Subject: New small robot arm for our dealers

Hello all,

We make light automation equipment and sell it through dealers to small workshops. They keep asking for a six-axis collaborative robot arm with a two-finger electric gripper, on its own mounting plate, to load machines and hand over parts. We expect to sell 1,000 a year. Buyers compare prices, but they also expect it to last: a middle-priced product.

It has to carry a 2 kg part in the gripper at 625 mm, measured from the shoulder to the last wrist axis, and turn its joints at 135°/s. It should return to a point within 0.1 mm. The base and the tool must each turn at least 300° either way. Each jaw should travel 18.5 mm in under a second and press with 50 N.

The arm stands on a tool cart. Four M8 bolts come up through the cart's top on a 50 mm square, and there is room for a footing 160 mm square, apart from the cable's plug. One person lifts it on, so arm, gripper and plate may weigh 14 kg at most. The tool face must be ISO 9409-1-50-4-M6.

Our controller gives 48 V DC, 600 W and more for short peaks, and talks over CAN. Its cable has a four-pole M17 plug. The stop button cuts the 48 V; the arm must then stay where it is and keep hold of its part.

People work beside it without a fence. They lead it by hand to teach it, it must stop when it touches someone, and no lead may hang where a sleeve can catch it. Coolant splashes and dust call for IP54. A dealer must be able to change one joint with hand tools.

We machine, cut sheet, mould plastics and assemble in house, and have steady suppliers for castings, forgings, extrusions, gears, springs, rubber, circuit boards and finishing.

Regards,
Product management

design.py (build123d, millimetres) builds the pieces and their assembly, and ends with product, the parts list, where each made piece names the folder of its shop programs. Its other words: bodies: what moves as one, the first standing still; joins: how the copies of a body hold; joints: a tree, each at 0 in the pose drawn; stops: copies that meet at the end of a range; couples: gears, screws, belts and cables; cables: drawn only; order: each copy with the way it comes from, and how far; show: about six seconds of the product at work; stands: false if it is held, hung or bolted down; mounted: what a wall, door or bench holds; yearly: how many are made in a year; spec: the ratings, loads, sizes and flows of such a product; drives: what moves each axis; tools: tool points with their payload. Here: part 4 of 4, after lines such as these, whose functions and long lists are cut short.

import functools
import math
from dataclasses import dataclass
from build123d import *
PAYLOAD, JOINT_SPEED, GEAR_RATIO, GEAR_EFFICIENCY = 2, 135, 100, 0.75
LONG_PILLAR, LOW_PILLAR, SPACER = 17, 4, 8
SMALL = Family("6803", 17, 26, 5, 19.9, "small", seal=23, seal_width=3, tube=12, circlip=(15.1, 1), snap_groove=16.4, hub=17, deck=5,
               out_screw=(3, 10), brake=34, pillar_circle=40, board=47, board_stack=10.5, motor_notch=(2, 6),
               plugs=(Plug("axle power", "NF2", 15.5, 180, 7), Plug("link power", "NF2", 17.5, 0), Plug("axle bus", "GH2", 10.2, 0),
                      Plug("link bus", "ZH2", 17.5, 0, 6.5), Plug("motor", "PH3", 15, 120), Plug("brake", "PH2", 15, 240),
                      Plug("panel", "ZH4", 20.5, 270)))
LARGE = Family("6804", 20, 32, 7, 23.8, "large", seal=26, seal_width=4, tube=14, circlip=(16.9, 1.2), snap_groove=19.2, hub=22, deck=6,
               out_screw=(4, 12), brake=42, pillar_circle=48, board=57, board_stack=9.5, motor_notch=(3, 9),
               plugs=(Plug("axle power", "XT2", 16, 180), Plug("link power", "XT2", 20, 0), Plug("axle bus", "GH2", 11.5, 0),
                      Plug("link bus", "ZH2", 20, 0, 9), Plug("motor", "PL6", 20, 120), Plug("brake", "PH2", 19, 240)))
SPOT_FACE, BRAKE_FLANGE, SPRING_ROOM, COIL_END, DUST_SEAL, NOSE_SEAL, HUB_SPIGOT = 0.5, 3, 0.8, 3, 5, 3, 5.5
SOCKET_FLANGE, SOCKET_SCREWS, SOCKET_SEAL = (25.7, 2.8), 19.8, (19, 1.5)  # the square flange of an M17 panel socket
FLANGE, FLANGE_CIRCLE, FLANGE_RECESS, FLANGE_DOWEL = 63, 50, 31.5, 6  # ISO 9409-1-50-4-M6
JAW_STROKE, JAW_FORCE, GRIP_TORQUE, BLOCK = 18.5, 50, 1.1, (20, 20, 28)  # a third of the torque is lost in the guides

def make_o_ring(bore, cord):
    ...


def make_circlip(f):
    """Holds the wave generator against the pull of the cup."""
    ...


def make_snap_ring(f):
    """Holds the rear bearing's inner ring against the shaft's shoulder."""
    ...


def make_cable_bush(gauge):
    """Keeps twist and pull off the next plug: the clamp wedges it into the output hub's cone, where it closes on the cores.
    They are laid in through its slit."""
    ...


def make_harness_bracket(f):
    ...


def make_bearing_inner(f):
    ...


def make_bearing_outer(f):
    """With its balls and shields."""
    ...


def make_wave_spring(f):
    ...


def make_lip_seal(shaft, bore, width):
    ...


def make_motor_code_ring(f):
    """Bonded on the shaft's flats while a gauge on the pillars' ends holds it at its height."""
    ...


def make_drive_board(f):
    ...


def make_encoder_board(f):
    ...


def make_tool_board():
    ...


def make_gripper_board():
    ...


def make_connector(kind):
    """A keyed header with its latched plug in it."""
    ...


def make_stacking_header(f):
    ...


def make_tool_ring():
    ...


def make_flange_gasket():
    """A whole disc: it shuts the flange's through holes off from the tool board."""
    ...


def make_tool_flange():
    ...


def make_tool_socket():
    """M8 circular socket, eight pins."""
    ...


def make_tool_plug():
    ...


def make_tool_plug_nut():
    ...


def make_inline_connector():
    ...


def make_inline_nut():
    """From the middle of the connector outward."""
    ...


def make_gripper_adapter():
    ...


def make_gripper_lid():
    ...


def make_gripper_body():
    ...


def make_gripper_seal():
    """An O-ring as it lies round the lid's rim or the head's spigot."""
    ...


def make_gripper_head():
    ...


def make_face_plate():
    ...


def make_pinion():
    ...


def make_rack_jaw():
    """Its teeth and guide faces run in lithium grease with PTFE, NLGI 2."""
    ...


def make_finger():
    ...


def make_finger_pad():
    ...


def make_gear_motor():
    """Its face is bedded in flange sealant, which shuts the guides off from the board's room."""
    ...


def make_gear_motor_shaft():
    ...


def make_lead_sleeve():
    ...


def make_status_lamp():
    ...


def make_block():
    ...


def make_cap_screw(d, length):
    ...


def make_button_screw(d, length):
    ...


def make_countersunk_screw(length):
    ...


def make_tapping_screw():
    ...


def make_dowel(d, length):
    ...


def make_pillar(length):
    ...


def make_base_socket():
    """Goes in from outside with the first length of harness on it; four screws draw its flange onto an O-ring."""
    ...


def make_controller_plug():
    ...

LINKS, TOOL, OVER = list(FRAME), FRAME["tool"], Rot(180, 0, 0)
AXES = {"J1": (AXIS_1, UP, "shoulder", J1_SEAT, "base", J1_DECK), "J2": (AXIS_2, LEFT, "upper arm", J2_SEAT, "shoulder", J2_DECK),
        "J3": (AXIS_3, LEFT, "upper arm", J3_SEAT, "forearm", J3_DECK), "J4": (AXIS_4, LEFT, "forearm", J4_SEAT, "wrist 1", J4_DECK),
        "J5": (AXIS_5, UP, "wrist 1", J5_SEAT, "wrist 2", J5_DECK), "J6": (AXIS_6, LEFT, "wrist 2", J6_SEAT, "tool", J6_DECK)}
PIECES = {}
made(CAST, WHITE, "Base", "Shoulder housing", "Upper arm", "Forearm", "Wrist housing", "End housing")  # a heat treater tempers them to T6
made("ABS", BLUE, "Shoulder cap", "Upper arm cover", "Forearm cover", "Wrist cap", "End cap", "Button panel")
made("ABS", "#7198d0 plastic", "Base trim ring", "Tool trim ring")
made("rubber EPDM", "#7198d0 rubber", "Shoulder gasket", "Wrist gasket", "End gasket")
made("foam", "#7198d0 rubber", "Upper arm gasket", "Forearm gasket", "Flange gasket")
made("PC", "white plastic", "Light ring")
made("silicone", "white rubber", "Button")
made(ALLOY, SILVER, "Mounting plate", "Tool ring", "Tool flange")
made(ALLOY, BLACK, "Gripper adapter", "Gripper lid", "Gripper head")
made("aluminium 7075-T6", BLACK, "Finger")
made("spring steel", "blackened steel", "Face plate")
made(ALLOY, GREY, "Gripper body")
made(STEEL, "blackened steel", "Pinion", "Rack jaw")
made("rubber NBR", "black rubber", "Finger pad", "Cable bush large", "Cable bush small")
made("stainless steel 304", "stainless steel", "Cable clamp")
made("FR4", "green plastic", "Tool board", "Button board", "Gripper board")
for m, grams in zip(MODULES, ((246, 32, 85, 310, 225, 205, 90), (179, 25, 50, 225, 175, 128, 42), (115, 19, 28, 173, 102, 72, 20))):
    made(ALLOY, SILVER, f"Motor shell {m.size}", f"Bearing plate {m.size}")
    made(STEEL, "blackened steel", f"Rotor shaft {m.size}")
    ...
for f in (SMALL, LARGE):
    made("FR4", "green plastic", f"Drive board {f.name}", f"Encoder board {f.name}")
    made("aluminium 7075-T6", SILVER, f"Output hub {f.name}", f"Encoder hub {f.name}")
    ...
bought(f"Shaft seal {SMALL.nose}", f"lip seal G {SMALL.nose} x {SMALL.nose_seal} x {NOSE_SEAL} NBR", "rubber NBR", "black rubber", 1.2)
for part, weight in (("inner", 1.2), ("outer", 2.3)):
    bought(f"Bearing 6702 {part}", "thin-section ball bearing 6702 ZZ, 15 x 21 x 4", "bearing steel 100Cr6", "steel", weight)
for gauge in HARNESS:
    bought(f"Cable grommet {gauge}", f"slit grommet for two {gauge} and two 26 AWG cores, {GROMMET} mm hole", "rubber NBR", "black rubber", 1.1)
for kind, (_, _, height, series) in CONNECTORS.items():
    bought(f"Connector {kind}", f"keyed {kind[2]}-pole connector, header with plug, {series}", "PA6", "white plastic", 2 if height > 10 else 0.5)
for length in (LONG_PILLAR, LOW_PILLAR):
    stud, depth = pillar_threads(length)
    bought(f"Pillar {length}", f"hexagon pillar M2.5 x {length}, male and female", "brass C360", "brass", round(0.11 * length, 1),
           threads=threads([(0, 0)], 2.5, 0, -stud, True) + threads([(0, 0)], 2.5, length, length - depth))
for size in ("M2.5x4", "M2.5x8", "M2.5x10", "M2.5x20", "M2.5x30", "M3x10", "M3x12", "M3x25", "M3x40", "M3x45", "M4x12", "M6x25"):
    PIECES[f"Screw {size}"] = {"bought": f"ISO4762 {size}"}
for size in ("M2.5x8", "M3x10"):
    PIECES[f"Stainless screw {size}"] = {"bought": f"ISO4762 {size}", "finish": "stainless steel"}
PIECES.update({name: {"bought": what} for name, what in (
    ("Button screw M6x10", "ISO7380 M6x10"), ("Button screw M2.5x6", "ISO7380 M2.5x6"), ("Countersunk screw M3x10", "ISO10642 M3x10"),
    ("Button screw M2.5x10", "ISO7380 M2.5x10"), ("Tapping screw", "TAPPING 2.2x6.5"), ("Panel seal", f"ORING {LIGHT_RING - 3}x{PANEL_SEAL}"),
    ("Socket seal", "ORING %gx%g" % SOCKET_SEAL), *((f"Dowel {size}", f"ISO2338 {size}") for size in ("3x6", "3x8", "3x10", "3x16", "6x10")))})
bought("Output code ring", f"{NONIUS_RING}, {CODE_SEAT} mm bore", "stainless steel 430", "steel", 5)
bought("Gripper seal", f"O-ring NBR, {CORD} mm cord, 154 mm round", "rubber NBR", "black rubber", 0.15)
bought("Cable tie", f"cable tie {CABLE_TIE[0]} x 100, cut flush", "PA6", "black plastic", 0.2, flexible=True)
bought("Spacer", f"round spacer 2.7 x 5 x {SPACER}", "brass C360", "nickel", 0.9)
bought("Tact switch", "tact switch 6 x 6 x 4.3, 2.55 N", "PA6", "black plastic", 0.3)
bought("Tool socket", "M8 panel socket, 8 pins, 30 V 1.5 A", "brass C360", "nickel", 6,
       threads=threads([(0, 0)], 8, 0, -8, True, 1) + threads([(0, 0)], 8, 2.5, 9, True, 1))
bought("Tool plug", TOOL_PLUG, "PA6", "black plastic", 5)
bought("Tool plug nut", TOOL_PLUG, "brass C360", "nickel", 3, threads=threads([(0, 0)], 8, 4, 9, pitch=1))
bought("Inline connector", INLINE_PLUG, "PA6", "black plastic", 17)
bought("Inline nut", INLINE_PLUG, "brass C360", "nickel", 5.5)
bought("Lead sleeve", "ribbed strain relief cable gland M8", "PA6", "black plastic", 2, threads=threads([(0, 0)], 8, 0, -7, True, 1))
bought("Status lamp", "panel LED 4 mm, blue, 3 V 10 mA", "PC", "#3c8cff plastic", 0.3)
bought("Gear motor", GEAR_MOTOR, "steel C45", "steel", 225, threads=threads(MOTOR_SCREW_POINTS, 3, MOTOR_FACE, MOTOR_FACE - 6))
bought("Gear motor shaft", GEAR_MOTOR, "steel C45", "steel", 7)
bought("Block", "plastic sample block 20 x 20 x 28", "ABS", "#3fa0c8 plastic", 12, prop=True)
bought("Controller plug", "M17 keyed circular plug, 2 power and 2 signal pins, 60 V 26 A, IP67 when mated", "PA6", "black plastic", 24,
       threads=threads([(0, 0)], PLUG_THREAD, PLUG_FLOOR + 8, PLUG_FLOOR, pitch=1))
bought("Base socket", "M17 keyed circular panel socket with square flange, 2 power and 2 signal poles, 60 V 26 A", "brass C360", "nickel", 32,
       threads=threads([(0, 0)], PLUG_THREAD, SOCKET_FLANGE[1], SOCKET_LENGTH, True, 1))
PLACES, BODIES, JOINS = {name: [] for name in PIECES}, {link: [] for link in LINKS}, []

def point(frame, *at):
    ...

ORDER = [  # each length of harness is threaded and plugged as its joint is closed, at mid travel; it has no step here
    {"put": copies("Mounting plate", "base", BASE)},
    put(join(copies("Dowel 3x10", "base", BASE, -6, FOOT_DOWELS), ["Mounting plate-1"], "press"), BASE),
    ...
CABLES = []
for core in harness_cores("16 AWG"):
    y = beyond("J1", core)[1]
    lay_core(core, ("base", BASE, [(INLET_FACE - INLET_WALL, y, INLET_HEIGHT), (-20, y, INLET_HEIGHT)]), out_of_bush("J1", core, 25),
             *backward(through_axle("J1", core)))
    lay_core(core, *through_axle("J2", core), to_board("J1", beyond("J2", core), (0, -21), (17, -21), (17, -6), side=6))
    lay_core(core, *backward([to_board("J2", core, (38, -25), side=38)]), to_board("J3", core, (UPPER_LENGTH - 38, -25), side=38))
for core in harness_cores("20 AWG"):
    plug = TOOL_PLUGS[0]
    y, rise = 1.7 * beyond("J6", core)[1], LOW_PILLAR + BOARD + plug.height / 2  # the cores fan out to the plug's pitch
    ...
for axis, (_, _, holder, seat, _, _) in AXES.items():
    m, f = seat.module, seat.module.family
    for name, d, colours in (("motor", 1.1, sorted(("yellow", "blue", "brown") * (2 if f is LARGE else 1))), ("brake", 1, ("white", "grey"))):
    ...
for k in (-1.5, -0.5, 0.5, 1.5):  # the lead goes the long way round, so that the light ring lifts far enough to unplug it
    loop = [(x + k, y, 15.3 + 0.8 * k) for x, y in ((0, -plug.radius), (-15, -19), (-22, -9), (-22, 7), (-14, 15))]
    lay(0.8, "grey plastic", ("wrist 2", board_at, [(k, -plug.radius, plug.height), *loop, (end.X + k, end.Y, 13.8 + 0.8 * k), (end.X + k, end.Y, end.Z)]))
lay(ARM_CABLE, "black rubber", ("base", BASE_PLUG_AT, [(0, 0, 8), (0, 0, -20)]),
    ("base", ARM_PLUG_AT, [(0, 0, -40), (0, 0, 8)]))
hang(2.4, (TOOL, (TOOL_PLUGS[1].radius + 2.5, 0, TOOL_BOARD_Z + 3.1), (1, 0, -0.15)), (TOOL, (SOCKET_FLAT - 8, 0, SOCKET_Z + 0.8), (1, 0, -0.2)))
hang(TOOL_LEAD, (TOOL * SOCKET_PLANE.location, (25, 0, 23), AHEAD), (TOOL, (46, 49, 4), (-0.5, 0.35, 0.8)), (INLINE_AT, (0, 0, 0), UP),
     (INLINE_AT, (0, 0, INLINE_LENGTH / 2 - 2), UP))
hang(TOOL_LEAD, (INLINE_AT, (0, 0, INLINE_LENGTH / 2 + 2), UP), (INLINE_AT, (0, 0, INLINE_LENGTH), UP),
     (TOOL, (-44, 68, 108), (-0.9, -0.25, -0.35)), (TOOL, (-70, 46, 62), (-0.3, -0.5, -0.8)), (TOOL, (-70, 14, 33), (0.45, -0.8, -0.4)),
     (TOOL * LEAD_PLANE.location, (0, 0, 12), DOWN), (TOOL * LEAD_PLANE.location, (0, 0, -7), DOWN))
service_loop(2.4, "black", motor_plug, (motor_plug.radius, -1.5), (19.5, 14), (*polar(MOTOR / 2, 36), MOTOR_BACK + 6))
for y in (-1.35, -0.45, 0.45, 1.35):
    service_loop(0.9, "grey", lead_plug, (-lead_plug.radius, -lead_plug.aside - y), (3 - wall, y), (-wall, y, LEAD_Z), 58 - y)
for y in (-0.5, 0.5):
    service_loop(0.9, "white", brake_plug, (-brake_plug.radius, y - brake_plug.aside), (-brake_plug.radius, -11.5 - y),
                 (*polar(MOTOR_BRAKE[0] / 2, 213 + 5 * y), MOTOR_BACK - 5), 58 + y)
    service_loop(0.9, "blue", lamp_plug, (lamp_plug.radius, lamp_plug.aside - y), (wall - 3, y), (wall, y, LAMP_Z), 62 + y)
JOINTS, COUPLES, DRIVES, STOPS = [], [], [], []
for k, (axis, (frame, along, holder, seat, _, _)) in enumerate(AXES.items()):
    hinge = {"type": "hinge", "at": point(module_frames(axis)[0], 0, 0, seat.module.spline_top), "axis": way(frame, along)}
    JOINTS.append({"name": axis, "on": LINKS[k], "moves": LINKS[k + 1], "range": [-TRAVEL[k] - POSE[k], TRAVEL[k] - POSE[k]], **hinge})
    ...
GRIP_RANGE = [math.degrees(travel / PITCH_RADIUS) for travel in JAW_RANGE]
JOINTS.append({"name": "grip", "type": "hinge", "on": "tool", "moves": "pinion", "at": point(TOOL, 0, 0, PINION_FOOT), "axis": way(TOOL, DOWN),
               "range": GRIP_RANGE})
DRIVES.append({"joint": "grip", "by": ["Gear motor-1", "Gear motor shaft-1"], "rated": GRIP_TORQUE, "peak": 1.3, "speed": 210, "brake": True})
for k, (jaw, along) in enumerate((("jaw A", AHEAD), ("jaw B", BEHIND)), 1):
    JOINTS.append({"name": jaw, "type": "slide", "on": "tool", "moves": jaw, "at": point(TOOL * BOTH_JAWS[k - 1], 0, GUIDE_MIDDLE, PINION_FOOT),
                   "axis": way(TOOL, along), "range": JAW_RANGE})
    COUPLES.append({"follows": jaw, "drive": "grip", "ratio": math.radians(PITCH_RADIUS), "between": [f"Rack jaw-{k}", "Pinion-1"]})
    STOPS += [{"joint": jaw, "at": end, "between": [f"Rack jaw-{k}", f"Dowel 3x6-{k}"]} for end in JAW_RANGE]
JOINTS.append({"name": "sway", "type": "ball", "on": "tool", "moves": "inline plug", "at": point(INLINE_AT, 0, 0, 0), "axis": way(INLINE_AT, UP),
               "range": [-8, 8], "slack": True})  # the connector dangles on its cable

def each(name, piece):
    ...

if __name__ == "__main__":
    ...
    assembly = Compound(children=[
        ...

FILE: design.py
        *each("Bearing 6804 inner", make_bearing_inner(LARGE)),  # Bearing 6804 inner
        *each("Bearing 6804 outer", make_bearing_outer(LARGE)),  # Bearing 6804 outer
        *each("Wave spring 32", make_wave_spring(LARGE)),  # Wave spring 32
        *each("Shaft seal 20", make_lip_seal(LARGE.journal, LARGE.seal, LARGE.seal_width)),  # Shaft seal 20
        *each("Circlip 18", make_circlip(LARGE)),  # Circlip 18
        *each("Snap ring 20", make_snap_ring(LARGE)),  # Snap ring 20
        *each("Cable bush large", make_cable_bush("16 AWG")),  # Cable bush large
        *each("Harness bracket large", make_harness_bracket(LARGE)),  # Harness bracket large
        *each("Motor code ring small", make_motor_code_ring(SMALL)),  # Motor code ring small
        *each("Encoder board small", make_encoder_board(SMALL)),  # Encoder board small
        *each("Drive board small", make_drive_board(SMALL)),  # Drive board small
        *each("Bearing 6803 inner", make_bearing_inner(SMALL)),  # Bearing 6803 inner
        *each("Bearing 6803 outer", make_bearing_outer(SMALL)),  # Bearing 6803 outer
        *each("Wave spring 26", make_wave_spring(SMALL)),  # Wave spring 26
        *each("Shaft seal 17", make_lip_seal(SMALL.journal, SMALL.seal, SMALL.seal_width)),  # Shaft seal 17
        *each("Shaft seal 15", make_lip_seal(SMALL.nose, SMALL.nose_seal, NOSE_SEAL)),  # Shaft seal 15
        *each("Circlip 16", make_circlip(SMALL)),  # Circlip 16
        *each("Snap ring 17", make_snap_ring(SMALL)),  # Snap ring 17
        *each("Cable bush small", make_cable_bush("20 AWG")),  # Cable bush small
        *each("Harness bracket small", make_harness_bracket(SMALL)),  # Harness bracket small
        *each("Tool ring", make_tool_ring()),  # Tool ring
        *each("Flange gasket", make_flange_gasket()),  # Flange gasket
        *each("Tool flange", make_tool_flange()),  # Tool flange
        *each("Tool board", make_tool_board()),  # Tool board
        *each("Tool socket", make_tool_socket()),  # Tool socket
        *each("Tool plug", make_tool_plug()),  # Tool plug
        *each("Tool plug nut", make_tool_plug_nut()),  # Tool plug nut
        *each("Inline connector", make_inline_connector()),  # Inline connector
        *each("Inline nut", make_inline_nut()),  # Inline nut
        *each("Gripper adapter", make_gripper_adapter()),  # Gripper adapter
        *each("Gripper lid", make_gripper_lid()),  # Gripper lid
        *each("Gripper body", make_gripper_body()),  # Gripper body
        *each("Gripper seal", make_gripper_seal()),  # Gripper seal
        *each("Gripper head", make_gripper_head()),  # Gripper head
        *each("Face plate", make_face_plate()),  # Face plate
        *each("Gripper board", make_gripper_board()),  # Gripper board
        *each("Gear motor", make_gear_motor()),  # Gear motor
        *each("Gear motor shaft", make_gear_motor_shaft()),  # Gear motor shaft
        *each("Pinion", make_pinion()),  # Pinion
        *each("Rack jaw", make_rack_jaw()),  # Rack jaw
        *each("Finger", make_finger()),  # Finger
        *each("Finger pad", make_finger_pad()),  # Finger pad
        *each("Lead sleeve", make_lead_sleeve()),  # Lead sleeve
        *each("Status lamp", make_status_lamp()),  # Status lamp
        *each("Block", make_block()),  # Block
        *each("Base socket", make_base_socket()),  # Base socket
        *each("Socket seal", make_o_ring(*SOCKET_SEAL)),  # Socket seal
        *each("Controller plug", make_controller_plug()),  # Controller plug
        *each("Stacking header large", make_stacking_header(LARGE)),  # Stacking header large
        *each("Stacking header small", make_stacking_header(SMALL)),  # Stacking header small
        *each("Connector XT2", make_connector("XT2")),  # Connector XT2
        *each("Connector NF2", make_connector("NF2")),  # Connector NF2
        *each("Connector PL6", make_connector("PL6")),  # Connector PL6
        *each("Connector PL4", make_connector("PL4")),  # Connector PL4
        *each("Connector PH4", make_connector("PH4")),  # Connector PH4
        *each("Connector PH3", make_connector("PH3")),  # Connector PH3
        *each("Connector PH2", make_connector("PH2")),  # Connector PH2
        *each("Connector ZH8", make_connector("ZH8")),  # Connector ZH8
        *each("Connector ZH4", make_connector("ZH4")),  # Connector ZH4
        *each("Connector ZH2", make_connector("ZH2")),  # Connector ZH2
        *each("Connector GH2", make_connector("GH2")),  # Connector GH2
        *each("Connector SH8", make_connector("SH8")),  # Connector SH8
        *each("Pillar 17", make_pillar(LONG_PILLAR)),  # Pillar 17
        *each("Pillar 4", make_pillar(LOW_PILLAR)),  # Pillar 4
        *each("Screw M2.5x4", make_cap_screw(2.5, 4)),  # Screw M2.5x4
        *each("Screw M2.5x8", make_cap_screw(2.5, 8)),  # Screw M2.5x8
        *each("Screw M2.5x10", make_cap_screw(2.5, 10)),  # Screw M2.5x10
        *each("Screw M2.5x20", make_cap_screw(2.5, 20)),  # Screw M2.5x20
        *each("Screw M2.5x30", make_cap_screw(2.5, 30)),  # Screw M2.5x30
        *each("Screw M3x10", make_cap_screw(3, 10)),  # Screw M3x10
        *each("Screw M3x12", make_cap_screw(3, 12)),  # Screw M3x12
        *each("Screw M3x25", make_cap_screw(3, 25)),  # Screw M3x25
        *each("Screw M3x40", make_cap_screw(3, 40)),  # Screw M3x40
        *each("Screw M3x45", make_cap_screw(3, 45)),  # Screw M3x45
        *each("Screw M4x12", make_cap_screw(4, 12)),  # Screw M4x12
        *each("Screw M6x25", make_cap_screw(6, 25)),  # Screw M6x25
        *each("Stainless screw M2.5x8", make_cap_screw(2.5, 8)),  # Stainless screw M2.5x8
        *each("Stainless screw M3x10", make_cap_screw(3, 10)),  # Stainless screw M3x10
        *each("Button screw M6x10", make_button_screw(6, 10)),  # Button screw M6x10
        *each("Button screw M2.5x6", make_button_screw(2.5, 6)),  # Button screw M2.5x6
        *each("Button screw M2.5x10", make_button_screw(2.5, 10)),  # Button screw M2.5x10
        *each("Countersunk screw M3x10", make_countersunk_screw(10)),  # Countersunk screw M3x10
        *each("Tapping screw", make_tapping_screw()),  # Tapping screw
        *each("Dowel 3x6", make_dowel(3, 6)),  # Dowel 3x6
        *each("Dowel 3x8", make_dowel(3, 8)),  # Dowel 3x8
        *each("Dowel 3x10", make_dowel(3, 10)),  # Dowel 3x10
        *each("Dowel 3x16", make_dowel(3, 16)),  # Dowel 3x16
        *each("Dowel 6x10", make_dowel(6, 10)),  # Dowel 6x10
    ])

product = {
    "name": "Six-axis collaborative robot arm with gripper",
    "yearly": 1000,
    "pieces": PIECES, "bodies": BODIES, "joins": JOINS, "joints": JOINTS, "couples": COUPLES, "stops": STOPS, "drives": DRIVES, "order": ORDER,
    "tools": [{"on": "Tool flange-1", "at": point(TOOL, 0, 0, 0), "payload_kg": PAYLOAD}],
    # 48 V, 13 A and 26 A peak: from the controller's 600 W supply through the base socket (26 A), then from drive board to drive board.
    #   All six joints at rated torque and full speed draw 12.3 A with brakes and tool, and 25 A at peak; the wrist's share is 3.6 A and 6.3 A.
    #   Up to J3 the cores are 16 AWG on XT30 plugs (15 A, 30 A peak); beyond it 20 AWG on Nano-Fit plugs (8 A). CAN has plugs of its own.
    #   The rail's fuse, its shunt for braking energy and the stop button are the controller's. A stop cuts the rail, and all seven brakes close.
    # 12 V, 0.17 A and 3.3 V, 0.13 A: made on each drive board, for gate drivers, controller and bus. Every controller has a crystal.
    # 5 V, 0.13 A: made from the 12 V on each encoder board, for its two sensors and their memories.
    # 24 V, 1 A: made on the tool board, fused, for the M8 socket, which also carries RS-485, two inputs and two switched outputs.
    # J1 to J6 motors (3.6, 3.6, 2.1 and three times 0.9 A rms; twice that at peak): to the bridge of their drive board, J1 to J3 by two cores
    #   and two 5 A contacts a phase. All are wound for 0.167 N m/A: 32 V peak between phases at 2250 rpm, 38 V with the rated load.
    # Joint brakes (0.08 A): two leads each to the brake switch of their drive board.
    # Both encoders of a joint: its encoder board, through the stacking header. Drive board and controller each store the joint's turn,
    #   and the brake keeps it while the power is off. Button and light ring: the button board, by a four-core lead to the J6 drive board.
    # Gripper motor (0.6 A peak) and its Hall sensors: by an eight-core lead to the gripper board's three-phase bridge and inputs.
    # Gripper brake (0.13 A): two leads to the gripper board's brake switch. Status lamp: two leads to the gripper board.
    "cables": CABLES,
    "show": [
        {"move": {"J1": -45, "J2": -7, "J3": 30, "J4": -23, "J6": 90}, "seconds": 1},
        {"move": {"J1": -70, "J2": -32.3, "J3": 25.5, "J4": 6.8, "J6": 180}, "seconds": 1},
        {"move": {"grip": GRIP_RANGE[1]}, "seconds": 0.5},
        {"move": {"grip": 0}, "seconds": 0.5},
        {"move": {"J1": -20, "J2": 0, "J3": 45, "J4": -45, "J6": 0}, "seconds": 1.4},
        {"move": {"J1": 40, "J2": 10, "J3": 80, "J4": -30, "J5": -60, "J6": -185}, "seconds": 1.4},
        {"move": dict.fromkeys(AXES, 0), "seconds": 1.4},
    ],
    "stands": False, "mounted": ["Mounting plate-1"],
    "spec": {
        "grams": 11000 + 600 + 640,
        "volts": 48, "watts": 600,
        "ip": 54,  # of the arm, and of the gripper's motor and board; the jaws' guides are open, and are wiped and greased at service
        "mates": [["Tool flange-1", f"PCD {FLANGE_CIRCLE}"]],
        "work": [{"drive": "grip", "by": "motor", "out": "jaw A", "travel": JAW_STROKE, "newtons": JAW_FORCE, "rated": 1000 * GRIP_TORQUE}],
        "loads": [{"on": "Tool flange-1", "newtons": 10 * PAYLOAD}],
    },
}
